**Background**

A maker of wooden model kits wants a solar-driven lunar rover for museum and science shops. Customers aged ten and over build it at a table, then drive it in the sun and keep it on a shelf. It should read at a glance as a crewed lunar rover: two seats, a console, cameras, four wheels under fenders and a dish antenna.

**Goals**

- Drive forward on sunlight alone, from a supply rated 2 V and 0.12 W in full sun.
- Run at 60 to 150 mm/s on a flat floor, and climb a smooth 5° board.
- Keep everything but the wheels at least 5 mm off the ground.
- Let the dish be aimed by hand, all the way round and from 30° to 80° above level, and stay where it is put.
- Go together by hand, with no tools, soldering or liquid glue.

**Constraints**

- Built size at most 210 x 110 x 150 mm, with the dish at its widest and highest; mass at most 150 g.
- All parts fit the shop carton, 260 x 190 x 50 mm inside.
- The standing rover takes a 20 N press of the palm. Slender parts take 1 N from a fingertip.
- Used in dry rooms and dry sunshine; wood moves with the seasons and must not seize the drive.
- Toy safety to EN 71-1 and EN 71-3.
- 30,000 kits a year, at a factory cost of at most €7 each, carton included.
- The maker can pay for no more than five new moulds, and can spare three minutes of bench work per kit.

## Design

## What 0.12 W has to do

At the 150 g limit the rover weighs 1.47 N. A 5° board asks for 1.47 × sin 5° = 0.13 N. Plain bearings on 3 mm axles under 30 mm wheels add about 0.3 × 1.47 × 1.5/15 = 0.04 N. The driven wheels must therefore push with 0.17 N, or 2.6 mN m at the axle.

The palm is the worst load on the running gear. If all 20 N lands on one axle, each wheel takes 10 N.

## A body from flat sheet

| Choice | Taken | Alternative, and why it loses |
|---|---|---|
| Body | 158 push-together plywood pieces | Moulded shells: gears and hubs take four of the five moulds, which leaves one for a whole body |
| Motor | High in a box over the rear axle | On the axle line, a 24.4 mm can leaves 15 − 12.2 = 2.8 mm of ground clearance |
| Reduction | Three spur stages | Two stages give too little push and too much speed |
| Axle bearings | Waxed holes in plywood | Four ball bearings cost money that 64 rpm doesn't need |
| Dish friction | O-rings | A tight wooden hole loses its grip when the dowel shrinks |

Sheet also suits the carton. Three sheets of 2 mm, two of 2.5 mm and one of 4 mm stack to 15 mm. With the motor on top that makes 39.4 mm. The pieces stay bare, so there is no paint to clear under EN 71-3.

## Joints that hold without glue

Sheet thickness varies more than a laser's cut does, so most joints grip on cut edges. A tenon is 0.05 mm tight along its mortise and has 0.12 mm of room across the sheet. Cross laps taper to 0.08 mm tight at the root. Pieces that nothing else steadies, such as the rack and console, get a mortise with a 0.08 mm tight waist. Press-fit round holes grip dowels, shafts and the motor on four narrow flats. Tenons have a 0.3 mm lead-in for small hands.

## Sun to wheels

The motor is taken at 0.2 mN m and 3,000 rpm. That is 0.063 W, about half of the panel's output. Gears of module 0.5 with 10 and 36 teeth give 3.6 to 1 a stage and 46.7 to 1 over three. At 70% efficiency:

- Axle torque: 0.2 × 46.7 × 0.7 = 6.5 mN m, against 2.6 needed.
- Push: 6.5/15 = 0.43 N.
- Speed: 3,000/46.7 = 64 rpm, or 101 mm/s.

Two such stages would give 13 to 1: about 0.14 N of push even at 80% efficiency, short of 0.17 N, at 360 mm/s.

The cost limit decides the gears. One compound moulding serves both intermediate shafts, so the drive needs three moulds, and the wheel hub is the fourth. The compound's pinion is 5 mm long against the axle gear's 2.5 mm face, so they stay in mesh while the axle floats 0.5 mm each way. The teeth have 0.16 mm of backlash and deep round roots, because plywood sets the centres.

## Wheels that can't clamp the rails

A builder pushes wheels on until they stop. If they stopped on the rails, the drive would seize. The axles therefore have a 3 mm body and 2 mm ends, and the hubs stop on the shoulders. Loose plywood spacers fill the way to the rails, less 0.5 mm a side at the rear and 0.7 mm at the front.

The front axle overhangs further. From the middle of the rail to the middle of the tread is 13 mm, so 10 N gives 130 N mm, and 130/2.65 = 49 MPa in the 3 mm body. At the shoulder, 10 N × 3 mm on a 2 mm end gives 38 MPa. With all 20 N on one wheel they double to 98 and 76 MPa, and the sharp shoulder may double the latter again, to 152 MPa. Mild steel yields above 200 MPa, so it carries both.

Each wheel has two tread discs, one turned over so that their lugs alternate. A spoked disc and a ring finish it. The square shank of the hub keys the discs.

## A dish that stays where it is put

The 3 mm mast and tilt pin turn freely in wood. O-rings of 2.5 x 1.5 mm in 5.4 mm pockets are squeezed 20% and provide the friction, an estimated 11 N mm each. A dowel 0.1 mm undersize takes 0.05 mm off a 0.3 mm squeeze. The same dowel would fall through a 0.08 mm press fit.

Two rings on the tilt pin give 22 N mm. The dish is under 5 g at under 25 mm, which asks for about 1.2 N mm. A push of 22/30 = 0.7 N at the rim tilts it. The mast is loaded most with the dish at its upper stop and 1 N on the tip of the feed: 1 × (56 + 43) = 99 N mm where it leaves its upper lug, or 99/2.65 = 37 MPa. Maple would carry that, but a palm on the dish would snap it and leave a splintered stump under the hand. The mast is therefore a nylon rod, which bends aside: folded through a right angle over its free 47.5 mm, its skin stretches by about 1.5 × 1.57/47.5 = 5%, and nylon breaks only at several times that. Under the fingertip it leans well over, and damp nylon, which yields at about 45 MPa, has little to spare. So no kit may be sold until the rod has passed tests of its strength under the palm and the fingertip, of aiming the dish on it, and of its grip in the head and O-ring.

The back disc meets the mast's head at 20° and at 90°, which sets the range.

## Materials and processes

| Pieces | Material | Process | What it asks of the shape |
|---|---|---|---|
| Body, wheels, fenders, dish | Plywood, 2, 2.5 and 4 mm | Laser cutting, engraved seams | Flat outlines; depth comes from stacking and laps |
| Pins, buttons | Maple | Turning | Plain diameters with lead-ins |
| Mast | Nylon 6 rod, 3 mm | Cutting to length, chamfering | One plain diameter, and no mould |
| Axles | Cold-heading steel C10C | Cold heading, knurling | Steps along one axis |
| Gears | Acetal | Injection moulding | Open teeth and straight bores |
| Wheel hubs | HDPE | Injection moulding | 0.5° draft on the shank, 1° on the head |
| Panel pad | Foam tape | Stamping | One outline with a pocket for the solder joints |

Bought in are the motor, a 53 x 30 mm solar panel, two 2 mm gear shafts, four brass sleeves, three O-rings, and a 2-pin plug and socket. The motor and panel come with their leads soldered and crimped.

## Leads

The panel's two leads leave through a 1.8 mm throat in the foam pad and drop to a keyed plug in the rear pack. A second pair loops under a shelf prong and enters the gear box through another 1.8 mm throat. A tug ends there and not at the motor's tags. The key keeps the rover from running backwards.

## Order of building, and getting back in

The maker presses the pinion on the motor and the last gear on the rear axle.

1. Close the gear box round the motor and gears, and stand it on the floor.
2. Add the panel's cradle, trim, rear pack, rack, seats, console and toe board.
3. Lay the mast's O-ring in its lower plate, shut it in with the upper one and build the front deck over them.
4. Lift the rear axle into mesh from below, then slide on the rails. Add the front axle and sills.
5. Fit spacers, wheels and fenders.
6. Stick down the panel and plug it in.
7. Add the front camera, mast and dish.

The mast with its dish pulls out by hand, and so does the plug. Reaching the gears means taking off the panel and much of the box, which I accept for a toy.

## Check against the brief

| Target | Verdict |
|---|---|
| 2 V, 0.12 W | Met by the panel's rating |
| 60 to 150 mm/s | 101 mm/s at the motor's assumed working point; a flat floor loads it less, so it may run faster; to be tested |
| 5° board | 0.43 N against 0.17 N; grip of bare wooden lugs to be tested |
| 5 mm clearance | Met: 15 − 9.3 = 5.7 mm under the axle gear |
| Dish, all round and 30° to 80° | Range met, 20° to 90°; holding friction and aiming on the nylon mast to be tested |
| No tools, soldering or liquid glue | No solder or liquid glue, and the panel uses tape; pushing joints and hubs home by hand to be tested |
| 210 x 110 x 150 mm | Met: 182 x 94 x 136 mm with the dish at its worst settings |
| 150 g | About 120 g estimated; to be weighed |
| Carton | Met: sheets of 230 x 170 mm at most, 39.4 mm with the motor |
| 20 N palm, 1 N fingertip | Axles hold the palm; the nylon mast under the palm and the fingertip, wooden joints and the console's stalk to be tested. The panel's supports are too weak: 41 MPa if the palm lands on all four raised ends, 81 MPa on the two at one side, where plywood on edge bears around 40 MPa. Only 2 mm of their height is left over the box's sides; it must be deepened there, and then tested |
| Seasonal movement | Axles have 0.25 mm of play in their holes; to be tested |
| EN 71-1, EN 71-3 | To be tested |
| €7 | Not costed; laser time, motor, panel and carton must be priced at 30,000 kits a year before release |
| Five moulds | Met: four |
| Three minutes of bench work | Two press operations and packing; to be timed |

Weak spots: the mast can lean about 1° in its running holes. Its upper lug just touches the left front rail, and must be cut back to clear it. Friction joints depend on each batch of sheet, dowel and nylon rod, also where the mast and the tilt pin are pressed into the head and the dish's cheeks, so the fits must be proved batch by batch, and again once the wood has dried as in a heated room.

design.py (build123d, millimetres) builds the pieces and their assembly, and ends with product, the parts list, where each made piece names the folder of its shop programs. Its other words: bodies: what moves as one, the first standing still; joins: how the copies of a body hold; joints: a tree, each at 0 in the pose drawn; holds_by: the pair that keeps a setting, or hand, or load; lifts_off: kept on by its weight, or free to be pulled out; stops: copies that meet at the end of a range; couples: gears, screws, belts and cables; rolls: how it runs on the floor; cables: drawn only; order: each copy with the way it comes from, and how far; show: about six seconds of the product at work; along: threaded on before the wire is fixed; yearly: how many are made in a year; spec: the ratings, loads, sizes and flows of such a product; drives: what moves each axis; tolerances: datums, sizes and fits that matter, by piece. Part 1 of 3:

FILE: design.py
"""Solar lunar rover: a push-together kit of laser-cut plywood with a solar panel, a motor and a spur train on the rear axle.

X runs forward from the rear axle, Y to the left, Z up. Plates are drawn flat, with the engraved face on top.
Unless a group says otherwise, its heights count from the top of the floor.
"""
from math import acos, atan2, cos, degrees, dist, pi, radians, sin, tan

from build123d import *


# Stock and fits
PLY = 2.0  # bodywork
THICK_PLY = 2.5  # chassis, fenders and treads; sanded to order
HEAVY_PLY = 4.0  # wheel rings and axle spacers
FIT = 0.05  # between two cut edges: a tenon is tight along its mortise only; proved on each batch of sheet
TIGHT_X, TIGHT_Y = (FIT, 0), (0, FIT)
RELIEF = 0.12  # sheet varies, so a slot is this much wider than the sheet in it
GRIP, GRIP_FLAT = 0.08, 0.6  # only a slot's root, the waist of a mortise, or four flats in a dowel's hole, are so tight, and crush
LEAD_IN = 0.3  # on tenons, dowels and the mouths of slots
LINE_WIDTH, LINE_DEPTH = 0.3, 0.3  # engraved in two passes
ROD_D = 2.0  # 2 mm toy shafting: gear shafts, motor shaft and the ends of the axles
ROD_PRESS_BORE, ROD_FREE_BORE = 1.95, 2.08  # in acetal: pressed on the motor's plain shaft, and running
ROD_PRESS_LIMITS = (-0.05, 0.02)  # under and over: the largest bore still grips
KNURL_FIT = 0.02  # a moulded bore is this much under the blank of its straight knurl, whose crests stand 0.1 higher and bite
WOOD_PLAY = 0.25  # running in plywood, which the builder waxes
DRAFT = 1.0

# Chassis
WHEELBASE, WHEEL_R = 100, 15
AXLE_Z = WHEEL_R
FLOOR_Z = AXLE_Z + 2.5
FLOOR_TOP = FLOOR_Z + THICK_PLY
FLOOR_REAR, CABIN_FRONT, CABIN_HALF, APRON_HALF = -22, 76, 28, 20.5
NOSE_END, NOSE_HALF, LOOP_END, LOOP_HALF = 127.5, 9.5, 137, 5
LOOP_EYE = (128, -2.3, 134, 2.3)
REAR_RAIL_Y, FRONT_RAIL_Y = 22.5, 14  # inner faces
RAIL_R, RAIL_FOOT, RAIL_DEPTH, RAIL_BOSS_R, RAIL_PLAY = 19, 22.5, 4, 3.6, 0.4
RAIL_TENON = (5, 13)  # each side of the axle
SILL_Y, SILL_H = CABIN_HALF - PLY, 3.5
WHEEL_BAY = RAIL_R + RAIL_PLAY
SILL_POST, SILL_POST_H = (44.5, 53), 9.5
SILL_STEP, SILL_WINDOW = (24, 0, 38, 5.5), (46.5, 4, 51, 7.5)
SILL_HOOK, SILL_HOOK_END = 2.5, 22.5  # behind the rear fender the sill wraps round the floor's corner
TOE_X, TOE_SLOPE, TOE_LENGTH, TOE_LAP = 66.4, 40, 12.5, 2.5

# Wheels
WHEEL_ROOT_R, LUGS, LUG_WIDTH, LUG_PHASE = 13.3, 12, 3, 7.5
RING_R, RING_BORE_R = 13, 9.5
SPOKES, SPOKE_PHASE, SPOKE_HUB_R = 8, 22.5, 4.5
TREAD = 2 * THICK_PLY
HUB_D, HUB_HEAD = 6, 3.5
HUB_SQUARE, HUB_DRAFT = 4.6, 0.5  # the shank keys the discs
SPOKE_DISC_SQUARE, TREAD_DISC_SQUARE = 4.56, 4.49  # tight on the tapered shank
HUB_PROUD = 0.5  # the shank ends past its three discs, however thick their sheets run, and is the thrust face
HUB_LENGTH = HUB_PROUD + TREAD + PLY + HUB_HEAD
HUB_GRIP, HUB_MOUTH = 5, 2.15  # the bore grips the knurl at its outer end, and opens toward the axle's shoulder
AXLE_D, AXLE_CHAMFER = 3, 0.3  # the hubs stop on the shoulders between this body and the 2 mm ends
SPACER_D, REAR_FLOAT, FRONT_FLOAT = 7, 0.5, 0.7  # loose spacers fill the way from each rail to its hub, but for the float
REAR_SPACERS, FRONT_SPACERS = 1, 2  # a side
REAR_AXLE, FRONT_AXLE = (2 * (y + THICK_PLY + spacers * HEAVY_PLY + end_float + HUB_LENGTH)
                         for y, spacers, end_float in ((REAR_RAIL_Y, REAR_SPACERS, REAR_FLOAT), (FRONT_RAIL_Y, FRONT_SPACERS, FRONT_FLOAT)))

# Fenders: radii about the underside of the floor, above the axle
ARCH_R, ARCH_BORE_R, ARCH_NOTCH_R = 23, 16.5, 21
REAR_ARCHES, FRONT_ARCHES = 5, 4
REAR_FENDER_GAP, FRONT_FENDER_GAP = 3.3, 6  # rail to first arch
CLIP_ANGLES = (30, 90, 150)
CLIP_TOP_R, CLIP_HOOK_R, CLIP_HOOK, CLIP_TENON = 25, 18.5, 2.7, (14.5, 17.5)
ARCH_PLAY = 0.1  # in the clip's slot, for each arch of the stack

# Gear box
BOX_REAR, BOX_FRONT, BOX_HALF, BOX_H = -20, 15, 18.5, 37.5
BOX_INNER = BOX_HALF - PLY
BOX_FINGERS = ((8, 14.5), (21.5, 28))
BOX_SIDE_TAB, BOX_END_TAB = (-12, 7), (10.5, 15)
LID_TAB, LEAD_NOTCH = (3, 9), 2.6
BRIDGE_H, BRIDGE_X, BRIDGE_TENON = 30, (-10, 4), (-8.5, 2.5)
BULKHEAD_POST = (-7, 1)
TRIM_X, TRIM_H = -3, 20
FORK_PITCH, FORK_FINGER, FORK_TOP, FORK_FOOT = 6.7, 3.6, 13, 12.5
STRIP_LENGTH, STRIP_WIDTH = 27, 7.6
BUTTON_D, BUTTON_PITCH = 4.5, 8.4
BUTTON_SHANK_D, BUTTON_SHANK = 3.5, 3 * PLY

# Panel and cradle
BEARER_X = (-13.5, 5.5)  # rear faces
TRAY_H, TRAY_HALF, TRAY_TAB, BEARER_TAB = 42, 21.5, (-8, 2), 5
HORN_Y, HORN_WIDTH, HORN_TOP = 27.2, 4.2, 51
PANEL_X, PANEL_SIZE = -2.5, (30, 53, 3)  # stock 53 x 30 epoxy panel
PANEL_LINES, PANEL_LINE_PITCH, PANEL_CELL_LENGTH = 10, 2.2, 41
PAD_T = 1.2
LEAD_D, LEAD_Y = 1.0, -3
TERMINAL_X, TERMINAL_PITCH, TERMINAL_SIZE = -3, 3, (2.5, 2, 0.2)  # solder pads on the panel's back
PAD_POCKET = (-11, 0, 7)  # from, to and width
LEAD_THROAT = 1.8  # grips both leads, in the pad and in the back of the box
CONTACT_PITCH = 1.25  # 2-pin wire-to-wire plug and socket, in the rear pack
SOCKET_HEAD, SOCKET_NECK, SOCKET_TAIL, PLUG_BODY = (4, 6, 3.4), 4.8, 4, (2.8, 4, 3.2)
PLUG_FLANGE, PLUG_KEY, PLUG_GRIP = (3.2, 4.6, 0.8), (0.3, 1), 0.03
SOCKET_PRONG = 2

# Drive: module 0.5, three stages of 10 to 36 teeth
MODULE, PINION_TEETH, WHEEL_TEETH, SHIFT, BACKLASH = 0.5, 10, 36, 0.3, 0.16
DEDENDUM = 1.45  # in modules: the round roots clear the mate's tips on close centres
STAGE = WHEEL_TEETH / PINION_TEETH
CENTRES = MODULE * (PINION_TEETH + WHEEL_TEETH) / 2
AXLE_CENTRES = CENTRES + 0.1  # the rover's weight lifts the axle in its holes by as much
MOTOR_AT = (-4, 16.7)
FIRST_GEAR_ANGLE = -52  # from the motor shaft
MOTOR_D, MOTOR_LENGTH, MOTOR_BOSS_D, MOTOR_BOSS, MOTOR_SHAFT = 24.4, 12.5, 6.5, 1.7, 13.5  # RF-300 can
MOTOR_TAGS, MOTOR_TAG_R, MOTOR_TAG_Z = (124, 138), 13.7, -11.2
MOTOR_PLATE_Y, CRADLE_Y = 1.7, 7.5
PINION_FACE, AXLE_GEAR_FACE = 3, 2.5
GEAR_NOSE_D, GEAR_NOSE, GEAR_PINION, GEAR_FACE = 3.6, 1.5, 5, 1.5  # the long pinion keeps its mesh wherever the axle floats
GEAR_LENGTH = GEAR_NOSE + GEAR_PINION + GEAR_FACE
SLEEVE_D, SLEEVE_BORE, SLEEVE_LENGTH, GEAR_FLOAT = 3, 2.1, 2.5, 0.25  # two loose sleeves on each shaft keep its gear in its plane
GEAR_ROOM = GEAR_LENGTH + 2 * SLEEVE_LENGTH + 2 * GEAR_FLOAT
GEAR_PLATE_Y = MOTOR_PLATE_Y - GEAR_ROOM
AXLE_GEAR_Y, AXLE_GEAR_ROOM = -1.1, 1.4  # its face on the axle's collar, and the air on each side of it
COLLAR_D, COLLAR_LENGTH = 4, 1
COLLAR_AT = REAR_AXLE / 2 - AXLE_GEAR_Y
GEAR_SHAFT = 20  # too long to leave its plates once the box is shut
GEAR_WELLS = ((-17.2, -7.5, 0, -1), (-10.2, -10, 10.6, AXLE_GEAR_Y + AXLE_GEAR_ROOM))

# Rear pack
PACK_REAR, PACK_FRONT, PACK_LAP = -37, -29, -33
SHELVES, SHELF_H, SHELF_PITCH = 5, 8.5, 5.5
SHELF_HALF, SHELF_ARM, SHELF_TENON = 15.5, 12, 3
SHELF_HEIGHTS = [SHELF_H + k * SHELF_PITCH for k in range(SHELVES)]
SPINE_PITCH, SPINE_TENON = 8.5, (3.5, 7.5)
DOOR_Y, DOOR_WIDTH, DOOR_TENON = 6.25, 11.5, 5
DOOR_HEIGHT = (SHELVES - 1) * SHELF_PITCH + PLY
COVER_WIDTH, COVER_HEIGHT, COVER_TENON = 6.5, 19, 2.6
STRAP_LENGTH, STRAP_WIDTH = 2, 2.2  # engraved round the doors
SOCKET_X, SOCKET_Y, SOCKET_H = PACK_FRONT + SOCKET_HEAD[0] / 2, SHELF_ARM - SOCKET_NECK / 2, SHELF_HEIGHTS[3] + PLY

# Seats
SEAT_HALF = 9.5
SEAT_Y = SILL_Y - PLY - SEAT_HALF  # the outer frames back the sills
SEAT_REAR, SEAT_FRONT, SEAT_H, SEAT_TAB = 23, 52, 10.5, (28, 40)
BACK_LEAN, BACK_TOP, BACK_TAB = 5, 34.5, (18.5, 25.5)
BOLSTER = ((28, SEAT_H), (27, 24), (23, 35))
BACK_SLOT, BACK_SLOT_H, BACK_SLOT_PITCH = (14.6, 2.6), 22.7, 7
SEAT_PLATE_X, SEAT_TONGUE = 49, 4.5
SEAT_PIVOT = (25.5, 7.3)
SEAM_AT, SEAM_R, SEAM_SPAN = (38, 32), 26, 27  # the cushion's curved side seams

# Rack and diamond antenna: drawn across the rover
RACK_X, RACK_HALF = 16, 22.5
RACK_TABS = ((-20.5, -16.5), (-8, 8), (16.5, 20.5))
RACK_TOP = [(RACK_HALF, 36.5), (29.3, 41.7, 1.5), (27, 44.5, 1.5), (20.5, 39), (14, 39), (14, 52.5), (12.7, 52.5), (12.7, 55), (10.3, 55),
            (10.3, 52.5), (9, 52.5), (9, 46), (1.5, 46), (1.5, 39.5), (-14, 39.5), (-14, 42), (-18, 42), (-18, 39.5), (-22, 39.5),
            (-24, 42), (-24, 63), (-28, 63), (-28, 41), (-RACK_HALF, 34.5)]
RACK_DOME, RACK_CROSS, RACK_EYE = (-6, 39.5), (-30, 55, -22, 58), (4, 39, 8, 42.5)
RACK_WINDOW, RACK_PITCH, RACK_GRID_H = 4, 8, 22.5
DIAMOND_AT, DIAMOND, DIAMOND_EYE, DIAMOND_BAR = (-26, 72.5), 13, 9, 1.5

# Console and cabin camera
CONSOLE = [(45.5, 16), (55.5, 16), (59, 20.5), (66, 20.5), (70, 25), (70, 32.5), (65.5, 36), (63.5, 35), (60.5, 25), (45.5, 25)]
STAND_FOOT = 4.5
STAND = [(46, 0), (75, 0), (75, STAND_FOOT), (66, STAND_FOOT), (66, 16), (61.5, 21), (58.5, 21), (58.5, 20), (63, 15), (63, 11), (56.5, 11),
         (56.5, STAND_FOOT), (51.5, STAND_FOOT), (51.5, 17), (46, 17)]
STAND_TABS, STAND_WINDOW = ((46, 52), (58, 65)), (59.5, 4.7, 63, 8)
CONSOLE_HALF = 2.5 * PLY
DIAL_AT, DIAL_R = (55.5, 29.7), 3.8
PIN_D, PIN_LENGTH = 2.5, 10
ARM_X, ARM_BAR, ARM_POST, ARM_HEAD, ARM_LAP = 54, (19.5, 23), 4.4, (29.5, 31.5), 33
STALK_HUB_R, STALK_WIDTH, STALK_JOINT_R, ELBOW, KNUCKLE = 4.3, 3.2, 2.3, (62.5, 19), (65, 43.3)
STALK_HUB = (ARM_X + PLY / 2, sum(ARM_BAR) / 2)
STALK_ANGLE, STALK_NECK, STALK_TIP, STALK_TIP_WIDTH, STALK_DISC_D = 40, 3, 10, 2.9, 8.5
CINE_Y, CINE_FOOT, CINE_FRONT, CINE_AXIS = -11.5, 34.5, 63, 40.2
CINE_BODY = [(49.3, CINE_FOOT, 0.5), (59.3, CINE_FOOT, 0.8), (59.3, 37.8), (CINE_FRONT, 37.8), (CINE_FRONT, 45), (49.3, 45, 0.5)]
CINE_CREST = [(51, 44), (CINE_FRONT, 44), (CINE_FRONT, 46.3), (61, 46.3), (61, 48, 0.5), (51, 48, 0.5)]
CINE_KEEL = (48.5, ARM_HEAD[1], 57.5, 35)
CINE_PINS, CINE_PIN_D = ((57.3, 36.5), (61, 39.8)), 2
CINE_MOUNT_D, CINE_LENS_D = 8, 10.5
LENS_PEG, LENS_PEG_LENGTH = 2.6, 5.9

# Front deck: X from the front axle
DECK_REAR, DECK_FRONT, DECK_H = -18, 16, 8.5
DECK_TOP = DECK_H + PLY
DECK_TENON, DECK_TONGUE = 7, 6
DECK_END_TAB, DECK_SIDE_TAB, DECK_BACK_TONGUE = (4, 11), (7, 11), (3, 9)
STEP_END, STEP_HALF, STEP_EAR = 28, 11.3, 3.5
UPPER_STEP_TENON, LOWER_STEP_TENON = 4, (5.5, 9.5)

# Front camera: drawn about its pivot pin
CAMERA_X, PIVOT_H = -1, 32.5
BASE_SIZE, COLLAR_SIZE, BASE_LAYERS = (16, 15, 2.5), (12.4, 11, 2), 5
TONGUE_HALF, LOW_TONGUE, MID_TONGUE = 5, 13.5, 10
COLUMN_WIDTH, COLUMN_TENON = 7.6, 6
HEAD_BOTTOM, HEAD_TOP, HEAD_FRONT, LENS_AXIS = 5, 14, 8, 9.5
HOOD_REAR, HOOD_HALF, HOOD_TAB_END = -16, 5, -10.5
RIB_PITCH, RIB_TOP, RIB_BOTTOM, RIB_TAB = 4.5, 4.6, 2.7, 2
CABLE_REAR, CABLE_TOP, CABLE_BEND, CABLE_R, CABLE_WIDTH = -25, 10.6, -5, 10.5, 4.3
CABLE_FOOT = (-14.3, -14.3 + CABLE_WIDTH)
LENS_D, LENS_NECK_D = 9.5, 6.5

# Dish: heights along its axis, from the rim's face
MAST_AT, MAST_D, MAST_LENGTH, LUG_R = (0, 9.5), 3, 68, 4.5
DISH_HEADING, DISH_TILT = -68, 35
TILT_LOW, TILT_HIGH = 20, 90  # the back disc meets the nose or the ear of the mast's head; the rim clears the stalk all round
DISH_RIBS, RIM_R, RIM_BORE_R, RIM_NOTCH_R = 8, 30, 26, 27.2
SCALLOP_R, SCALLOP_AT = 8, 32
RIB_SEAT, RIB_CROWN, RIB_LAP, RIB_TENON, HALF_RIB_START = -16, -4, -10, (4, 6.1), 2.6
DISH_DEPTH = PLY - RIB_SEAT
HUB_DISC_R, BACK_DISC_R = 7.6, 9
FEED_R, FEED_STEPS = 4.4, ((7, 0.6), (5.6, 7.8), (4.6, 18))  # width of the post, and the height it runs to
YOKE_HALF, YOKE_WIDTH, YOKE_REACH, YOKE_TENON = 4.5, 14.4, 5, 4
TILT_ABOVE, MAST_HEAD_R, MAST_HEAD_NOSE, MAST_HEAD_EAR, MAST_HEAD_TENON = 4.5, 3.5, 8, 7.5, 1.8
MAST_HEAD_HALF = PLY + RELIEF  # between the head's cheeks
MAST_HEAD_PLATES = (-TILT_ABOVE - PLY, -TILT_ABOVE - 2 * PLY)
# Mast and tilt pin turn freely in the plywood. O-rings squeezed on them keep each setting, with about 11 N mm a ring: one on the mast, two on the pin.
O_RING_BORE, O_RING_CORD, O_RING_SQUEEZE = 2.5, 1.5, 0.2
O_RING_POCKET = MAST_D + 2 * O_RING_CORD * (1 - O_RING_SQUEEZE)
MAST_STEP_HALF, MAST_STEP_TENON = 6.5, 5


def polar(origin, length, angle):
    return origin[0] + length * cos(radians(angle)), origin[1] + length * sin(radians(angle))


def bearing(a, b):
    return degrees(atan2(b[1] - a[1], b[0] - a[0]))


def corner_angle(a, b, opposite):
    return degrees(acos((a * a + b * b - opposite * opposite) / (2 * a * b)))


AXLE_AT = (0, AXLE_Z - FLOOR_TOP)
FIRST_AT = polar(MOTOR_AT, CENTRES, FIRST_GEAR_ANGLE)
SECOND_AT = polar(AXLE_AT, AXLE_CENTRES, bearing(AXLE_AT, FIRST_AT) + corner_angle(AXLE_CENTRES, dist(AXLE_AT, FIRST_AT), CENTRES))
BULKHEAD_YS = (GEAR_PLATE_Y - PLY, MOTOR_PLATE_Y, CRADLE_Y)


# Sketch features

WAYS = {"+y": 0, "y": 0, "-x": 90, "-y": 180, "+x": 270, "x": 270}


def block(x0, y0, x1, y1):
    with Locations(((x0 + x1) / 2, (y0 + y1) / 2)):
        Rectangle(abs(x1 - x0), abs(y1 - y0))


def notch(x0, y0, x1, y1, tight=(0, 0)):
    with Locations(((x0 + x1) / 2, (y0 + y1) / 2)):
        Rectangle(abs(x1 - x0) - tight[0], abs(y1 - y0) - tight[1], mode=Mode.SUBTRACT)


def mortise(x0, y0, x1, y1):
    """Tight along its length, easy across the sheet that enters it."""
    notch(x0, y0, x1, y1, (FIT, -RELIEF) if abs(x1 - x0) > abs(y1 - y0) else (-RELIEF, FIT))


def pointing(x0, y0, x1, y1, way):
    """The middle of a rectangle, with Y turned that way; half its width, and half its length."""
    half = abs(x1 - x0) / 2, abs(y1 - y0) / 2
    return Location(((x0 + x1) / 2, (y0 + y1) / 2, 0), WAYS[way]), *(half if "y" in way else half[::-1])


def tenon(x0, y0, x1, y1, way):
    """A block with a lead-in on the end that points that way; on both ends, if the way has no sign."""
    middle, w, h = pointing(x0, y0, x1, y1, way)
    root = [(w - LEAD_IN, -h), (w, LEAD_IN - h)] if way in "xy" else [(w, -h)]
    with Locations(middle):
        outline(about_y([*root, (w, h - LEAD_IN), (w - LEAD_IN, h)]))


def slot(x0, y0, x1, y1, way, root=-FIT, mouth=-FIT):
    """An open slot with a flared mouth that looks that way; root and mouth are added to its width."""
    middle, w, h = pointing(x0, y0, x1, y1, way)
    with Locations(middle):
        outline(about_y([(w + root / 2, -h), (w + mouth / 2, h - LEAD_IN), (w + mouth / 2 + LEAD_IN, h)]), Mode.SUBTRACT)


def lap(x0, y0, x1, y1, way):
    """A slot that wedges on a sheet's thickness, whether that is a little over or under."""
    slot(x0, y0, x1, y1, way, -GRIP, RELIEF)


def waisted_mortise(x0, y0, x1, y1):
    """For a piece that nothing else steadies: the middle of its long sides crushes on the sheet as well."""
    middle, w, h = pointing(x0, y0, x1, y1, "x" if abs(x1 - x0) > abs(y1 - y0) else "y")
    with Locations(middle):
        outline(about_x(about_y([(w - GRIP / 2, h / 3), (w + RELIEF / 2, h - FIT / 2)])), Mode.SUBTRACT)


def disc(at, r):
    with Locations(at):
        Circle(r)


def hole(at, d):
    with Locations(at):
        Circle(d / 2, mode=Mode.SUBTRACT)


def outline(points, mode=Mode.ADD):
    """A polygon; a third number rounds that corner."""
    face = Face(Wire.make_polygon([p[:2] for p in points]))
    for x, y, *radius in points:
        if radius:
            face = face.fillet_2d(radius[0], [face.vertices().sort_by_distance((x, y, 0))[0]])
    add(face, mode=mode)


def link(a, b, width):
    with Locations(Location(((a[0] + b[0]) / 2, (a[1] + b[1]) / 2, 0), bearing(a, b))):
        Rectangle(dist(a, b), width)


def about_x(half):
    return half + [(x, -y, *r) for x, y, *r in reversed(half)]


def about_y(half):
    return half + [(-x, y, *r) for x, y, *r in reversed(half)]


def both(span):
    """A span on each side of the middle."""
    return span, (-span[1], -span[0])


def grip_hole(at, d):
    """Four narrow flats crush on what is pushed in; the arcs between them stand clear."""
    with Locations(at):
        RectangleRounded(d - GRIP, d - GRIP, (d - GRIP - GRIP_FLAT) / 2, mode=Mode.SUBTRACT)


# Engraved seams, planks and vents: (x0, y0, x1, y1) is a line, (x, y, r) a circle, (x, y, r, from, to) an arc

def frame(x0, y0, x1, y1):
    return [(x0, y0, x1, y0), (x1, y0, x1, y1), (x1, y1, x0, y1), (x0, y1, x0, y0)]


def spoke(angle):
    return *polar((0, 0), SPOKE_HUB_R, angle), *polar((0, 0), RING_BORE_R - LINE_WIDTH, angle)


def strap(at, angle):
    """Two lines with a rung between them."""
    ends = [polar(at, STRAP_WIDTH / 2, angle + side * 90) for side in (1, -1)]
    return [(*polar(end, -STRAP_LENGTH / 2, angle), *polar(end, STRAP_LENGTH / 2, angle)) for end in ends] + [(*ends[0], *ends[1])]


def pleat(x):
    """A seam across the cushion, from one curved side seam to the other."""
    half = SEAM_AT[1] - (SEAM_R ** 2 - (x - SEAM_AT[0]) ** 2) ** 0.5
    return x, -half, x, half


LINES = {
    "floor": [(53 + 1.8 * k, side * 1.5, 53 + 1.8 * k, side * 25.5) for k in range(8) for side in (1, -1)],
    "sill": [(20.5, 1, 26, 1), (36, 1.8, 47.3, 1.8), (50.2, 1.8, 75.5, 1.8), *frame(26, 1.4, 36, 4.3), (28, 2.9, 34, 2.9),
             *[(x, -1.7, x, 3.5) for x in (47.3, 48.75, 50.2)], *frame(45.8, -1.7, 51.7, -0.6), (29, 0.4, 29, 1.4), (33, 0.4, 33, 1.4)],
    "toe_board": [line for k in range(-8, 8) for line in ((3 * k + 1.5, 3, 3 * k + 1.5, 12), (3 * k, 3, 3 * k + 3, 12))],
    "spoke_disc": [(0, 0, SPOKE_HUB_R), *[spoke(SPOKE_PHASE + k * 360 / SPOKES) for k in range(SPOKES)]],
    "seat_frame": [(*SEAT_PIVOT, 1.8), (*SEAT_PIVOT, 0.7), (24.7, 9.3, 22.3, 31), (28, 8, 46, 8), (28, 6.8, 38, 6.8), (38.5, 5, 43, 8),
                   (39.5, 4.2, 42.5, 5.8), *[(29.5 + 5 * k, 9, 31.5 + 5 * k, 10) for k in range(4)],
                   *[(26.2 - 0.7 * k, 17 + 5 * k, 24.7 - 0.5 * k, 19 + 5 * k) for k in range(3)]],
    "cushion": [*[(SEAM_AT[0], side * SEAM_AT[1], SEAM_R, -side * 90 - SEAM_SPAN, -side * 90 + SEAM_SPAN) for side in (1, -1)],
                *[pleat(27.5 + 3.2 * k) for k in range(7)], (25, 0, 48.5, 0)],
    "pack_door": [line for side in (1, -1) for at, angle in (((0, side * 10.7), 90), ((4.5, side * SHELF_PITCH), 0), ((-4.5, side * SHELF_PITCH), 0))
                  for line in strap(at, angle)],
    "seat_front": frame(-4.5, 3.5, 4.5, 5),
    "console_cheek": [(46, 17, 55, 17), (55, 17, 58.5, 21.5), (58.5, 21.5, 65.5, 21.5), (65.5, 21.5, 69, 25.4), (69, 25.4, 69, 32), (69, 32, 65, 35),
                      (49.5, 17, 49.5, 24.5), (46, 19.5, 53.5, 19.5), (46, 20.6, 49.5, 20.6), (47.5, 23, 0.7), (54.3, 18.3, 0.6),
                      *[(62 + 0.7 * k, 25.5 + 2.4 * k, 65.5 + 0.7 * k, 24 + 2.4 * k) for k in range(4)]],
    "cine_cheek": [(58.7, 38.6, 58.7, 44.4), (56, 38.6, 59.6, 38.6), (61, 42.9, 1.3), (60.6, 41.7, 60.6, 44.1), (61.4, 41.7, 61.4, 44.1)],
    "stalk": [(*ELBOW, 1.1), (*KNUCKLE, 1.1), (*polar(ELBOW, 1.1, bearing(ELBOW, KNUCKLE)), *polar(KNUCKLE, 1.1, bearing(KNUCKLE, ELBOW))),
              (*polar(ELBOW, 1.1, bearing(ELBOW, STALK_HUB)), *polar(STALK_HUB, 2, bearing(STALK_HUB, ELBOW)))],
    "deck": [*frame(8, 7, 11, 12), *frame(8, -12, 11, -7), *frame(-15, 3, -12, 9), *frame(-15, -9, -12, -3),
             *frame(-7, -10.8, 2, -8.2), *[(-5.5 + 2 * k, -9.5, 0.6) for k in range(4)]],
    "nose_plate": [line for y in (-9, -4.5, 0, 4.5, 9) for line in frame(y - 1.4, 5.5, y + 1.4, 6.7)] + frame(-4.5, 8, 4.5, 9.3),
    "upper_step": [*frame(17, -9.5, 26, 9.5), *[(17, y, STEP_END - 0.3, y) for y in (-5.7, -1.9, 1.9, 5.7)], (17.8, 12.4, 1.2), (17.8, -12.4, 1.2)],
    "column": [(0, 0, 3.4), (-3.4, -6, 3.4, -6), (-1.3, -11.7, -1.3, -8), (-1.3, -8, 0, -6), (0, -6, 1.3, -8), (1.3, -8, 1.3, -11.7),
               (-3.4, -9, -1.3, -9), (1.3, -9, 3.4, -9)],
    "hood": frame(-2.3, -2.5, 2.3, 2.5),
    "lens": [(0, 0, 3.2)],
    "trim_fork": [(x, 0.6 - FORK_FOOT, x, -4.2) for x in (-5.5, 5.5)] + [(-5.5, y, 5.5, y) for y in (-5, -7, -9)],
}


def grooves(name, height=PLY):
    with BuildSketch(Plane.XY.offset(height)) as sketch:
        for line in LINES[name]:
            if len(line) == 4:
                link(line[:2], line[2:], LINE_WIDTH)
            elif len(line) == 5:
                SlotArc(Edge.make_circle(line[2], Plane(line[:2]), *line[3:]), LINE_WIDTH)
            else:
                with BuildSketch(mode=Mode.PRIVATE) as ring:
                    disc(line[:2], line[2] + LINE_WIDTH / 2)
                    hole(line[:2], 2 * line[2] - LINE_WIDTH)
                add(ring.sketch)
    return sketch.sketch


def mirrored(part):
    with BuildPart() as piece:
        add(part)
        mirror(about=Plane.YZ, mode=Mode.REPLACE)
    return piece.part


def washer(outer_d, bore_d, thickness):
    with BuildPart() as piece:
        with BuildSketch():
            Circle(outer_d / 2)
            Circle(bore_d / 2, mode=Mode.SUBTRACT)
        extrude(amount=thickness)
    return piece.part


def peg_ring(outer_d, peg_width):
    """Its round hole has two flats, which grip the cut edges of a plywood peg."""
    diagonal = dist((0, 0), (peg_width, PLY))
    with BuildPart() as piece:
        with BuildSketch():
            Circle(outer_d / 2)
        extrude(amount=PLY)
        with BuildSketch():
            Circle(diagonal / 2)
            Rectangle(outer_d, peg_width - FIT, mode=Mode.INTERSECT)
        extrude(amount=PLY, mode=Mode.SUBTRACT)
    return piece.part


def rod(d, length, lead_in=LEAD_IN):
    with BuildPart() as piece:
        with BuildSketch():
            Circle(d / 2)
        extrude(amount=length)
        chamfer(piece.edges().filter_by(GeomType.CIRCLE), lead_in)
    return piece.part


def turned(profile):
    """A round piece from its radii and heights."""
    with BuildPart() as piece:
        with BuildSketch(Plane.XZ):
            outline(profile)
        revolve(axis=Axis.Z)
    return piece.part


# Chassis

def make_floor():
    with BuildPart() as piece:
        with BuildSketch():
            bay = WHEEL_BAY
            outline(about_x([
                (FLOOR_REAR, REAR_RAIL_Y), (bay, REAR_RAIL_Y), (bay, CABIN_HALF), (CABIN_FRONT, CABIN_HALF), (CABIN_FRONT, APRON_HALF),
                (WHEELBASE - bay, APRON_HALF), (WHEELBASE - bay, FRONT_RAIL_Y), (WHEELBASE + bay, FRONT_RAIL_Y), (WHEELBASE + bay, APRON_HALF),
                (WHEELBASE + RAIL_FOOT, APRON_HALF, 0.5), (WHEELBASE + RAIL_FOOT, NOSE_HALF), (NOSE_END, NOSE_HALF, 0.5), (NOSE_END, LOOP_HALF),
                (LOOP_END, LOOP_HALF, 0.5)]))
            for x, y in ((0, REAR_RAIL_Y), (WHEELBASE, FRONT_RAIL_Y)):
                for a, b in both(RAIL_TENON):
                    tenon(x + a, -y - THICK_PLY, x + b, y + THICK_PLY, "y")
            notch(*LOOP_EYE)
            for well in GEAR_WELLS:
                notch(*well)
            for y in BULKHEAD_YS:
                mortise(BOX_SIDE_TAB[0], y, BOX_SIDE_TAB[1], y + PLY)
            for a, b in RACK_TABS:
                waisted_mortise(RACK_X, a, RACK_X + PLY, b)
            for a, b in STAND_TABS:
                waisted_mortise(a, -PLY / 2, b, PLY / 2)
            for side, out in ((1, "+y"), (-1, "-y")):
                mortise(BOX_SIDE_TAB[0], side * BOX_INNER, BOX_SIDE_TAB[1], side * BOX_HALF)
                for x in (BOX_REAR, BOX_FRONT - PLY):
                    mortise(x, side * BOX_END_TAB[0], x + PLY, side * BOX_END_TAB[1])
                for y in (SEAT_Y - SEAT_HALF - PLY, SEAT_Y + SEAT_HALF):
                    mortise(SEAT_TAB[0], side * y, SEAT_TAB[1], side * (y + PLY))
                mortise(SEAT_PLATE_X, side * SEAT_Y - SEAT_TONGUE, SEAT_PLATE_X + PLY, side * SEAT_Y + SEAT_TONGUE)
                slot(SILL_POST[0], side * SILL_Y, SILL_POST[1], side * CABIN_HALF, out)
                for x in (WHEELBASE + DECK_REAR, WHEELBASE + DECK_FRONT - PLY):
                    mortise(x, side * DECK_END_TAB[0], x + PLY, side * DECK_END_TAB[1])
                for a, b in both(DECK_SIDE_TAB):
                    mortise(WHEELBASE + a, side * (FRONT_RAIL_Y - PLY), WHEELBASE + b, side * FRONT_RAIL_Y)
        extrude(amount=THICK_PLY)
        extrude(grooves("floor", THICK_PLY), amount=-LINE_DEPTH, mode=Mode.SUBTRACT)
    return piece.part


def make_axle_rail():
    """Carries the axle below the floor and the fender's clips above it."""
    axle = (0, AXLE_Z - FLOOR_Z)
    with BuildPart() as piece:
        with BuildSketch():
            Circle(RAIL_R)
            notch(-RAIL_R, -RAIL_R, RAIL_R, 0)
            block(-RAIL_FOOT, -RAIL_DEPTH, RAIL_FOOT, 0)
            disc(axle, RAIL_BOSS_R)
            hole(axle, AXLE_D + WOOD_PLAY)
            for a, b in both(RAIL_TENON):
                mortise(a, 0, b, THICK_PLY)
            mortise(-DECK_TENON, THICK_PLY + DECK_H, DECK_TENON, THICK_PLY + DECK_TOP)
            with Locations(*[Rot(Z=angle) for angle in CLIP_ANGLES]):
                mortise(CLIP_TENON[0], -THICK_PLY / 2, CLIP_TENON[1], THICK_PLY / 2)
        extrude(amount=THICK_PLY)
    return piece.part


def make_right_sill():
    """Pushed on to the floor's edge from the side, until it lies against the seat."""
    with BuildPart() as piece:
        with BuildSketch():
            block(WHEEL_BAY - SILL_HOOK, -THICK_PLY - SILL_HOOK, SILL_HOOK_END, SILL_H)
            notch(WHEEL_BAY, -THICK_PLY - RELIEF / 2, SILL_HOOK_END, 0)
            block(WHEEL_BAY, 0, CABIN_FRONT, SILL_H)
            block(*SILL_STEP)
            block(SILL_POST[0], -THICK_PLY, SILL_POST[1], SILL_POST_H)
            notch(*SILL_WINDOW)
        extrude(amount=PLY)
        extrude(grooves("sill"), amount=-LINE_DEPTH, mode=Mode.SUBTRACT)
    return piece.part


def make_left_sill():
    return mirrored(make_right_sill())


def make_toe_board():
    with BuildPart() as piece:
        with BuildSketch():
            block(-SILL_Y, 0, SILL_Y, TOE_LENGTH)
            lap(-PLY / 2, 0, PLY / 2, TOE_LAP, "-y")
        extrude(amount=PLY)
        extrude(grooves("toe_board"), amount=-LINE_DEPTH, mode=Mode.SUBTRACT)
    return piece.part


# Wheels and fenders

def make_tread_disc():
    """Turned over, its lugs fall between those of its neighbour."""
    with BuildPart() as piece:
        with BuildSketch():
            Circle(WHEEL_ROOT_R)
            with PolarLocations(WHEEL_ROOT_R, LUGS, LUG_PHASE):
                Rectangle(4, LUG_WIDTH)
            Circle(WHEEL_R, mode=Mode.INTERSECT)
            Rectangle(TREAD_DISC_SQUARE, TREAD_DISC_SQUARE, mode=Mode.SUBTRACT)
        extrude(amount=THICK_PLY)
    return piece.part


def make_spoke_disc():
    with BuildPart() as piece:
        with BuildSketch():
            Circle(RING_BORE_R)
            Rectangle(SPOKE_DISC_SQUARE, SPOKE_DISC_SQUARE, mode=Mode.SUBTRACT)
        extrude(amount=PLY)
        extrude(grooves("spoke_disc"), amount=-LINE_DEPTH, mode=Mode.SUBTRACT)
    return piece.part


def make_wheel_ring():
    """Pushed over the spoke disc until it lies on the tread."""
    with BuildPart() as piece:
        with BuildSketch():
            Circle(RING_R)
            grip_hole((0, 0), 2 * RING_BORE_R)
        extrude(amount=HEAVY_PLY)
    return piece.part


def make_wheel_hub():
    with BuildPart() as piece:
        with BuildSketch(Plane.XY.offset(HUB_LENGTH - HUB_HEAD)):
            Rectangle(HUB_SQUARE, HUB_SQUARE)
        extrude(amount=HUB_HEAD - HUB_LENGTH, taper=HUB_DRAFT)
        chamfer(piece.edges().group_by(Axis.Z)[0], LEAD_IN)
        with BuildSketch(Plane.XY.offset(HUB_LENGTH - HUB_HEAD)):
            Circle(HUB_D / 2)
        extrude(amount=HUB_HEAD, taper=DRAFT)
        fillet(piece.edges().group_by(Axis.Z)[-1], 0.4)
        with BuildSketch(Plane.XZ):
            r = (ROD_D - KNURL_FIT) / 2
            outline([(0, 0), (HUB_MOUTH / 2, 0), (r, HUB_LENGTH - HUB_GRIP), (r, HUB_LENGTH), (0, HUB_LENGTH)])
        revolve(axis=Axis.Z, mode=Mode.SUBTRACT)
    return piece.part


def make_axle_spacer():
    return washer(SPACER_D, AXLE_D + WOOD_PLAY, HEAVY_PLY)


def axle_profile(length, collar_at=None):
    """Z from the left end. The ends are knurled for the hubs, and the body beside the collar for the gear."""
    tip, body = ROD_D / 2, AXLE_D / 2
    end = [(0, 0), (tip - AXLE_CHAMFER, 0), (tip, AXLE_CHAMFER), (tip, HUB_LENGTH), (body, HUB_LENGTH)]
    collar = [(body, collar_at - COLLAR_LENGTH), (COLLAR_D / 2, collar_at - COLLAR_LENGTH), (COLLAR_D / 2, collar_at), (body, collar_at)] if collar_at else []
    return end + collar + [(r, length - z) for r, z in reversed(end)]


def make_rear_axle():
    return turned(axle_profile(REAR_AXLE, COLLAR_AT))


def make_front_axle():
    return turned(axle_profile(FRONT_AXLE))


def make_fender_arch():
    with BuildPart() as piece:
        with BuildSketch():
            Circle(ARCH_R)
            Circle(ARCH_BORE_R, mode=Mode.SUBTRACT)
            notch(-ARCH_R, -ARCH_R, ARCH_R, 0)
            with Locations(*[Rot(Z=angle) for angle in CLIP_ANGLES]):
                lap(ARCH_NOTCH_R, -THICK_PLY / 2, ARCH_R, THICK_PLY / 2, "+x")
        extrude(amount=THICK_PLY)
    return piece.part


def fender_clip(gap, arches):
    """X outward from the rail's outer face, Y along the fender's radius. Each arch grips the clip; the slot only gathers the stack."""
    outer = gap + arches * THICK_PLY
    low, high = CLIP_TENON
    with BuildPart() as piece:
        with BuildSketch():
            outline([(0, low), (0.4 * gap, low), (gap, CLIP_HOOK_R), (outer + CLIP_HOOK, CLIP_HOOK_R, 0.5), (outer + CLIP_HOOK, CLIP_TOP_R, 1),
                     (gap - 2, CLIP_TOP_R, 1), (0, RAIL_R + 1)])
            tenon(-THICK_PLY, low, 0, high, "-x")
            slot(gap, CLIP_HOOK_R, outer + arches * ARCH_PLAY, ARCH_NOTCH_R, "-y", 0, 0)
        extrude(amount=THICK_PLY)
    return piece.part


def make_rear_fender_clip():
    return fender_clip(REAR_FENDER_GAP, REAR_ARCHES)


def make_front_fender_clip():
    return fender_clip(FRONT_FENDER_GAP, FRONT_ARCHES)


# Drive

def gear_sketch(teeth, shift, height):
    """Involute teeth of 20 degrees with round roots, the first on +X."""
    pressure = radians(20)
    pitch_r = MODULE * teeth / 2
    base_r, root_r, tip_r = pitch_r * cos(pressure), pitch_r - (DEDENDUM - shift) * MODULE, pitch_r + (0.95 + shift) * MODULE
    thickness = MODULE * (pi / 2 + 2 * shift * tan(pressure)) - BACKLASH / 2

    def flank(r, middle, side):
        roll = acos(min(base_r / r, 1))
        return polar((0, 0), r, middle + side * degrees(thickness / 2 / pitch_r + tan(pressure) - pressure - tan(roll) + roll))

    edges = []
    for k in range(teeth):
        middle = k * 360 / teeth
        for side in (-1, 1):
            edges.append(Edge.make_three_point_arc(*[flank(r, middle, side) for r in (base_r, (base_r + tip_r) / 2, tip_r)]))
        edges.append(Edge.make_line(flank(tip_r, middle, -1), flank(tip_r, middle, 1)))
        root = polar((0, 0), root_r, middle + 180 / teeth)
        edges.append(Edge.make_three_point_arc(flank(base_r, middle, 1), root, flank(base_r, middle + 360 / teeth, -1)))
    with BuildSketch(Plane.XY.offset(height)) as sketch:
        add(Face(Wire(edges)))
    return sketch.sketch


def make_compound_gear():
    """Nose, pinion and wheel; the same moulding serves both shafts."""
    with BuildPart() as piece:
        extrude(gear_sketch(PINION_TEETH, SHIFT, GEAR_NOSE), amount=GEAR_PINION, dir=(0, 0, 1))
        extrude(gear_sketch(WHEEL_TEETH, -SHIFT, GEAR_NOSE + GEAR_PINION), amount=GEAR_FACE, dir=(0, 0, 1))
        with BuildSketch(Plane.XY.offset(GEAR_NOSE)):
            Circle(GEAR_NOSE_D / 2)
        extrude(amount=-GEAR_NOSE, taper=DRAFT)
        Hole(ROD_FREE_BORE / 2)
    return piece.part


def make_gear_sleeve():
    return washer(SLEEVE_D, SLEEVE_BORE, SLEEVE_LENGTH)


def make_axle_gear():
    """The maker presses it on to the rear axle's knurl, up to the collar; it clears the knurled ends on its way."""
    with BuildPart() as piece:
        extrude(gear_sketch(WHEEL_TEETH, -SHIFT, 0), amount=AXLE_GEAR_FACE, dir=(0, 0, 1))
        Hole((AXLE_D - KNURL_FIT) / 2)
        chamfer(piece.edges().filter_by(GeomType.CIRCLE).group_by(Axis.Z)[0].sort_by(SortBy.LENGTH)[-1], LEAD_IN)
    return piece.part


def make_motor_pinion():
    with BuildPart() as piece:
        extrude(gear_sketch(PINION_TEETH, SHIFT, 0), amount=PINION_FACE, dir=(0, 0, 1))
        Hole(ROD_PRESS_BORE / 2)
    return piece.part


def make_gear_shaft():
    return rod(ROD_D, GEAR_SHAFT, 0.2)


def make_motor():
    """The can, with its face on Z = 0 and two solder tags."""
    with BuildPart() as piece:
        with BuildSketch():
            Circle(MOTOR_D / 2)
        extrude(amount=-MOTOR_LENGTH)
        fillet(piece.edges().filter_by(GeomType.CIRCLE), 0.6)
        with BuildSketch():
            Circle(MOTOR_BOSS_D / 2)
        extrude(amount=MOTOR_BOSS)
        with BuildSketch(Plane.XY.offset(MOTOR_TAG_Z)):
            with Locations(*[Rot(Z=angle) for angle in MOTOR_TAGS]):
                block(MOTOR_D / 2 - 1, -0.7, MOTOR_TAG_R, 0.7)
        extrude(amount=0.15, both=True)
        with Locations((0, 0, MOTOR_BOSS)):
            Hole(ROD_D / 2 + 0.02, MOTOR_LENGTH)
    return piece.part


def make_motor_shaft():
    return rod(ROD_D, MOTOR_SHAFT + MOTOR_LENGTH - MOTOR_BOSS, 0.2)


def bulkhead(post_top, holes):
    with BuildPart() as piece:
        with BuildSketch():
            block(BOX_REAR + PLY, 0, BOX_FRONT - PLY, BRIDGE_H)
            tenon(BOX_SIDE_TAB[0], -PLY, BOX_SIDE_TAB[1], 0, "-y")
            tenon(BULKHEAD_POST[0], BRIDGE_H, BULKHEAD_POST[1], post_top, "+y")
            for at, d in holes:
                grip_hole(at, d)
        extrude(amount=PLY)
    return piece.part


def make_gear_plate():
    return bulkhead(BOX_H + PLY, [(FIRST_AT, ROD_D), (SECOND_AT, ROD_D)])


def make_motor_plate():
    return bulkhead(BRIDGE_H + PLY, [(FIRST_AT, ROD_D), (SECOND_AT, ROD_D), (MOTOR_AT, MOTOR_BOSS_D)])


def make_motor_cradle():
    return bulkhead(BOX_H + PLY, [(MOTOR_AT, MOTOR_D)])


def make_bridge():
    """Ties the bulkheads to the sides of the box."""
    with BuildPart() as piece:
        with BuildSketch():
            block(BRIDGE_X[0], -BOX_INNER, BRIDGE_X[1], BOX_INNER)
            tenon(BRIDGE_TENON[0], -BOX_HALF, BRIDGE_TENON[1], BOX_HALF, "y")
            for y in BULKHEAD_YS:
                mortise(BULKHEAD_POST[0], y, BULKHEAD_POST[1], y + PLY)
        extrude(amount=PLY)
    return piece.part


# Gear box, trim and panel

def button_holes(x=0, y=0):
    for k in (-1, 0, 1):
        grip_hole((x + k * BUTTON_PITCH, y), BUTTON_SHANK_D)

def make_box_side():
    """Its tenon is the longest of the box's, and leads the others into the floor."""
    with BuildPart() as piece:
        with BuildSketch():
            block(BOX_REAR, 0, BOX_FRONT, BOX_H)
            tenon(BOX_SIDE_TAB[0], -THICK_PLY, BOX_SIDE_TAB[1], 0, "-y")
            tenon(BEARER_X[0], BOX_H, BEARER_X[1] + PLY, TRAY_H, "+y")
            tenon(TRAY_TAB[0], TRAY_H, TRAY_TAB[1], TRAY_H + PLY, "+y")
            for x, out in ((BOX_REAR, "-x"), (BOX_FRONT - PLY, "+x")):
                for low, high in BOX_FINGERS:
                    slot(x, low, x + PLY, high, out)
            mortise(BRIDGE_TENON[0], BRIDGE_H, BRIDGE_TENON[1], BRIDGE_H + PLY)
            button_holes(TRIM_X, TRIM_H)
        extrude(amount=PLY)
    return piece.part


def box_end():
    block(-BOX_INNER, 0, BOX_INNER, BOX_H)
    for low, high in BOX_FINGERS:
        block(-BOX_HALF, low, BOX_HALF, high)
    for a, b in both(BOX_END_TAB):
        tenon(a, -PLY, b, 0, "-y")
    for a, b in both(LID_TAB):
        tenon(a, BOX_H, b, BOX_H + PLY, "+y")


def make_box_front():
    with BuildPart() as piece:
        with BuildSketch():
            box_end()
        extrude(amount=PLY)
    return piece.part


def make_box_back():
    with BuildPart() as piece:
        with BuildSketch():
            box_end()
            slot(-LEAD_THROAT / 2, BOX_H - LEAD_NOTCH, LEAD_THROAT / 2, BOX_H, "+y", 0, 0)
            with GridLocations(SPINE_PITCH, 0, 3, 1):
                mortise(-PLY / 2, SPINE_TENON[0], PLY / 2, SPINE_TENON[1])
            for a, b in both((SHELF_ARM, SHELF_ARM + SHELF_TENON)):
                for h in (SHELF_HEIGHTS[0], SHELF_HEIGHTS[-1]):
                    mortise(a, h, b, h + PLY)
        extrude(amount=PLY)
    return piece.part


def make_box_lid():
    with BuildPart() as piece:
        with BuildSketch():
            block(BOX_REAR, -BOX_HALF, BOX_FRONT, BOX_HALF)
            for a, b in both((BOX_INNER, BOX_HALF)):
                notch(BEARER_X[0], a, BEARER_X[1] + PLY, b, TIGHT_X)
            for a, b in both(LID_TAB):
                for x in (BOX_REAR, BOX_FRONT - PLY):
                    notch(x, a, x + PLY, b, TIGHT_Y)
            for x in BEARER_X:
                mortise(x, -BEARER_TAB, x + PLY, BEARER_TAB)
            for y in (BULKHEAD_YS[0], CRADLE_Y):
                mortise(BULKHEAD_POST[0], y, BULKHEAD_POST[1], y + PLY)
        extrude(amount=PLY)
    return piece.part


def make_trim_fork():
    half = FORK_PITCH + FORK_FINGER / 2
    with BuildPart() as piece:
        with BuildSketch():
            outline(about_y([(half, -FORK_FOOT, 1.5), (half, 0)]))
            Rectangle(STRIP_LENGTH - 3, STRIP_WIDTH - 0.6)
            with GridLocations(FORK_PITCH, 0, 3, 1):
                block(-FORK_FINGER / 2, 0, FORK_FINGER / 2, FORK_TOP - FORK_FINGER / 2)
                disc((0, FORK_TOP - FORK_FINGER / 2), FORK_FINGER / 2)
            button_holes()
        extrude(amount=PLY)
        extrude(grooves("trim_fork"), amount=-LINE_DEPTH, mode=Mode.SUBTRACT)
    return piece.part


def make_trim_strip():
    with BuildPart() as piece:
        with BuildSketch():
            RectangleRounded(STRIP_LENGTH, STRIP_WIDTH, 0.4)
            button_holes()
        extrude(amount=PLY)
    return piece.part


def make_trim_button():
    """Its shank pins strip and fork to the box, and its head stops on the strip."""
    shank, head, neck = BUTTON_SHANK_D / 2, BUTTON_D / 2, BUTTON_SHANK
    return turned([(0, 0), (shank - LEAD_IN, 0), (shank, LEAD_IN), (shank, neck), (head, neck), (head, neck + PLY), (0, neck + PLY)])


def make_panel_bearer():
    foot, outer = BOX_H + PLY, HORN_Y + HORN_WIDTH
    with BuildPart() as piece:
        with BuildSketch():
            outline(about_y([(outer - 3, foot), (outer, foot + 3), (outer, HORN_TOP, 2), (HORN_Y, HORN_TOP, 2), (HORN_Y, TRAY_H + PLY)]))
            tenon(-BEARER_TAB, BOX_H, BEARER_TAB, foot, "-y")
            for a, b in both((BOX_INNER, BOX_HALF)):
                lap(a, foot, b, TRAY_H, "-y")
        extrude(amount=PLY)
    return piece.part


def make_panel_tray():
    with BuildPart() as piece:
        with BuildSketch():
            block(BEARER_X[0] + PLY, -TRAY_HALF, BEARER_X[1], TRAY_HALF)
            for a, b in both((BOX_INNER, BOX_HALF)):
                mortise(TRAY_TAB[0], a, TRAY_TAB[1], b)
        extrude(amount=PLY)
    return piece.part


def make_panel_pad():
    """Double-sided foam tape, with a pocket for the solder joints."""
    rear, front, width = PAD_POCKET
    with BuildPart() as piece:
        with BuildSketch():
            Rectangle(*PANEL_SIZE[:2])
            notch(rear, LEAD_Y - width / 2, front, LEAD_Y + width / 2)
            notch(-PANEL_SIZE[0] / 2, LEAD_Y - LEAD_THROAT / 2, rear, LEAD_Y + LEAD_THROAT / 2)
        extrude(amount=PAD_T)
    return piece.part


def make_solar_panel():
    with BuildPart() as piece:
        with BuildSketch():
            Rectangle(*PANEL_SIZE[:2])
        extrude(amount=PANEL_SIZE[2])
        fillet(piece.edges().group_by(Axis.Z)[-1], 1.4)
        with BuildSketch(Plane.XY.offset(PANEL_SIZE[2])):
            with GridLocations(PANEL_LINE_PITCH, 0, PANEL_LINES, 1):
                Rectangle(0.25, PANEL_CELL_LENGTH)
            with Locations((0, -PANEL_CELL_LENGTH / 2)):
                Rectangle(PANEL_LINES * PANEL_LINE_PITCH, 1)
        extrude(amount=-0.1, mode=Mode.SUBTRACT)
        with BuildSketch():
            with Locations((TERMINAL_X, LEAD_Y)), GridLocations(0, TERMINAL_PITCH, 1, 2):
                Rectangle(*TERMINAL_SIZE[:2])
        extrude(amount=-TERMINAL_SIZE[2])
    return piece.part


def plug_section(tight=0):
    """The rib on one side lets the plug in one way only."""
    Rectangle(PLUG_BODY[0], PLUG_BODY[1] - tight)
    with Locations((PLUG_BODY[0] / 2, 0)):
        Rectangle(2 * PLUG_KEY[0], PLUG_KEY[1])


def make_motor_socket():
    """Its neck is pushed into a shelf's fork, between its head, from Z = 0, and its tail."""
    with BuildPart() as piece:
        with BuildSketch(Plane.XY.offset(-SOCKET_TAIL)):
            Rectangle(*SOCKET_HEAD[:2])
        extrude(amount=SOCKET_TAIL + SOCKET_HEAD[2])
        with BuildSketch():
            for a, b in both((SOCKET_NECK / 2, SOCKET_HEAD[1] / 2)):
                block(-SOCKET_HEAD[0] / 2, a, SOCKET_HEAD[0] / 2, b)
        extrude(amount=-PLY - FIT, mode=Mode.SUBTRACT)
        with BuildSketch(Plane.XY.offset(SOCKET_HEAD[2])):
            plug_section(PLUG_GRIP)
        extrude(amount=-PLUG_BODY[2], mode=Mode.SUBTRACT)
    return piece.part


def make_panel_plug():
    with BuildPart() as piece:
        with BuildSketch():
            plug_section()
        extrude(amount=-PLUG_BODY[2])
        chamfer(piece.edges().group_by(Axis.Z)[0], 0.2)
        with BuildSketch():
            Rectangle(*PLUG_FLANGE[:2])
        extrude(amount=PLUG_FLANGE[2])
    return piece.part


# Rear pack

def make_pack_spine():
    top = SHELF_HEIGHTS[-1] + PLY / 2
    with BuildPart() as piece:
        with BuildSketch():
            outline([(BOX_REAR, 3), (BOX_REAR, SHELF_H), (PACK_FRONT, SHELF_H), (PACK_FRONT, BOX_H, 0.5), (PACK_REAR + 2, BOX_H, 0.5), (PACK_REAR + 2, top),
                     (PACK_REAR, top), (PACK_REAR, 7), (PACK_REAR + 5, 3)])
            tenon(BOX_REAR, SPINE_TENON[0], BOX_REAR + PLY, SPINE_TENON[1], "+x")
            for h in SHELF_HEIGHTS:
                lap(PACK_REAR, h, PACK_LAP, h + PLY, "-x")
        extrude(amount=PLY)
    return piece.part


def shelf():
    outline(about_x([(PACK_REAR, DOOR_Y + DOOR_WIDTH / 2), (PACK_REAR + 6, SHELF_HALF), (BOX_REAR, SHELF_HALF), (BOX_REAR, SHELF_ARM), (PACK_FRONT, SHELF_ARM)]))
    with GridLocations(0, SPINE_PITCH, 1, 3):
        lap(PACK_LAP, -PLY / 2, PACK_FRONT, PLY / 2, "+x")


def make_end_shelf():
    with BuildPart() as piece:
        with BuildSketch():
            shelf()
            for a, b in both((SHELF_ARM, SHELF_ARM + SHELF_TENON)):
                tenon(BOX_REAR, a, BOX_REAR + PLY, b, "+x")
        extrude(amount=PLY)
    return piece.part


def make_door_shelf():
    """A prong beside each arm can hold the motor's socket, so the shelf goes in either way up."""
    prong = SHELF_ARM - SOCKET_NECK + FIT
    with BuildPart() as piece:
        with BuildSketch():
            shelf()
            for a, b in both((prong - SOCKET_PRONG, prong)):
                tenon(PACK_FRONT - LEAD_IN, a, SOCKET_X + SOCKET_HEAD[0] / 2, b, "+x")
            with GridLocations(0, 2 * DOOR_Y, 1, 2):
                tenon(PACK_REAR - PLY, -DOOR_TENON / 2, PACK_REAR, DOOR_TENON / 2, "-x")
                tenon(PACK_REAR - 1.75 * PLY, -COVER_TENON / 2, PACK_REAR - PLY, COVER_TENON / 2, "-x")
        extrude(amount=PLY)
    return piece.part


def make_middle_shelf():
    with BuildPart() as piece:
        with BuildSketch():
            shelf()
        extrude(amount=PLY)
    return piece.part


def make_pack_door():
    with BuildPart() as piece:
        with BuildSketch():
            Rectangle(DOOR_WIDTH, DOOR_HEIGHT)
            with GridLocations(0, 2 * SHELF_PITCH, 1, 2):
                mortise(-DOOR_TENON / 2, -PLY / 2, DOOR_TENON / 2, PLY / 2)
        extrude(amount=PLY)
        extrude(grooves("pack_door"), amount=-LINE_DEPTH, mode=Mode.SUBTRACT)
    return piece.part


def make_pack_cover():
    with BuildPart() as piece:
        with BuildSketch():
            RectangleRounded(COVER_WIDTH, COVER_HEIGHT, 0.4)
            with GridLocations(0, 2 * SHELF_PITCH, 1, 2):
                mortise(-COVER_TENON / 2, -PLY / 2, COVER_TENON / 2, PLY / 2)
        extrude(amount=PLY)
    return piece.part


# Seats and rack

def back_x(h):
    """The rear face of the seat back at that height."""
    return SEAT_REAR - h * tan(radians(BACK_LEAN))


def make_right_seat_frame():
    top = BOLSTER[-1][1]
    with BuildPart() as piece:
        with BuildSketch():
            with BuildLine():
                Polyline(BOLSTER[-1], (back_x(top), top), (SEAT_REAR, 0), (BOLSTER[0][0], 0), BOLSTER[0])
                ThreePointArc(*BOLSTER)
            make_face()
            outline([(SEAT_TAB[0], 0), (SEAT_FRONT, 0), (SEAT_FRONT, SEAT_H, 3), (SEAT_TAB[0], SEAT_H)])
            tenon(SEAT_TAB[0], -THICK_PLY, SEAT_TAB[1], 0, "-y")
            with Locations(Location((SEAT_REAR, 0, 0), BACK_LEAN)):
                notch(-1, BACK_TAB[0], PLY, BACK_TAB[1], TIGHT_Y)
        extrude(amount=PLY)
        extrude(grooves("seat_frame"), amount=-LINE_DEPTH, mode=Mode.SUBTRACT)
    return piece.part


def make_left_seat_frame():
    return mirrored(make_right_seat_frame())


def make_seat_back():
    foot = SEAT_H / cos(radians(BACK_LEAN))
    with BuildPart() as piece:
        with BuildSketch():
            block(-SEAT_HALF, foot, SEAT_HALF, BACK_TOP)
            tenon(-SEAT_HALF - PLY, BACK_TAB[0], SEAT_HALF + PLY, BACK_TAB[1], "x")
            tenon(-SEAT_TONGUE, foot - PLY - 0.5, SEAT_TONGUE, foot, "-y")
            with Locations((0, BACK_SLOT_H)), GridLocations(0, BACK_SLOT_PITCH, 1, 3):
                Rectangle(*BACK_SLOT, mode=Mode.SUBTRACT)
        extrude(amount=PLY)
    return piece.part


def make_cushion():
    with BuildPart() as piece:
        with BuildSketch():
            block(back_x(SEAT_H) - 1.3, -SEAT_HALF, SEAT_PLATE_X + PLY, SEAT_HALF)
            mortise(back_x(SEAT_H), -SEAT_TONGUE, back_x(SEAT_H - PLY) + PLY / cos(radians(BACK_LEAN)), SEAT_TONGUE)
            notch(SEAT_PLATE_X, -SEAT_TONGUE, SEAT_PLATE_X + PLY, SEAT_TONGUE, TIGHT_Y)
        extrude(amount=PLY)
        extrude(grooves("cushion"), amount=-LINE_DEPTH, mode=Mode.SUBTRACT)
    return piece.part


def make_seat_front():
    with BuildPart() as piece:
        with BuildSketch():
            block(-SEAT_HALF, 0, SEAT_HALF, SEAT_H - PLY)
            tenon(-SEAT_TONGUE, -THICK_PLY, SEAT_TONGUE, SEAT_H, "y")
        extrude(amount=PLY)
        extrude(grooves("seat_front"), amount=-LINE_DEPTH, mode=Mode.SUBTRACT)
    return piece.part


def diamond(way):
    """An open diamond, slotted to its middle from above (1) or below (-1)."""
    outline([(DIAMOND, 0, 1.2), (0, DIAMOND, 1.2), (-DIAMOND, 0, 1.2), (0, -DIAMOND, 1.2)])
    reach = DIAMOND_EYE - DIAMOND_BAR
    outline([(-reach, way * DIAMOND_BAR), (reach, way * DIAMOND_BAR), (0, way * DIAMOND_EYE)], Mode.SUBTRACT)
    for side in (1, -1):
        outline([(side * PLY, -way * DIAMOND_BAR), (side * reach, -way * DIAMOND_BAR), (side * PLY, -way * (DIAMOND_EYE - PLY))], Mode.SUBTRACT)
    slot(-PLY / 2, 0, PLY / 2, way * (DIAMOND - PLY / 2), "+y" if way > 0 else "-y", -GRIP, 0)
    notch(-PLY, way * (DIAMOND - PLY / 2), PLY, way * DIAMOND)
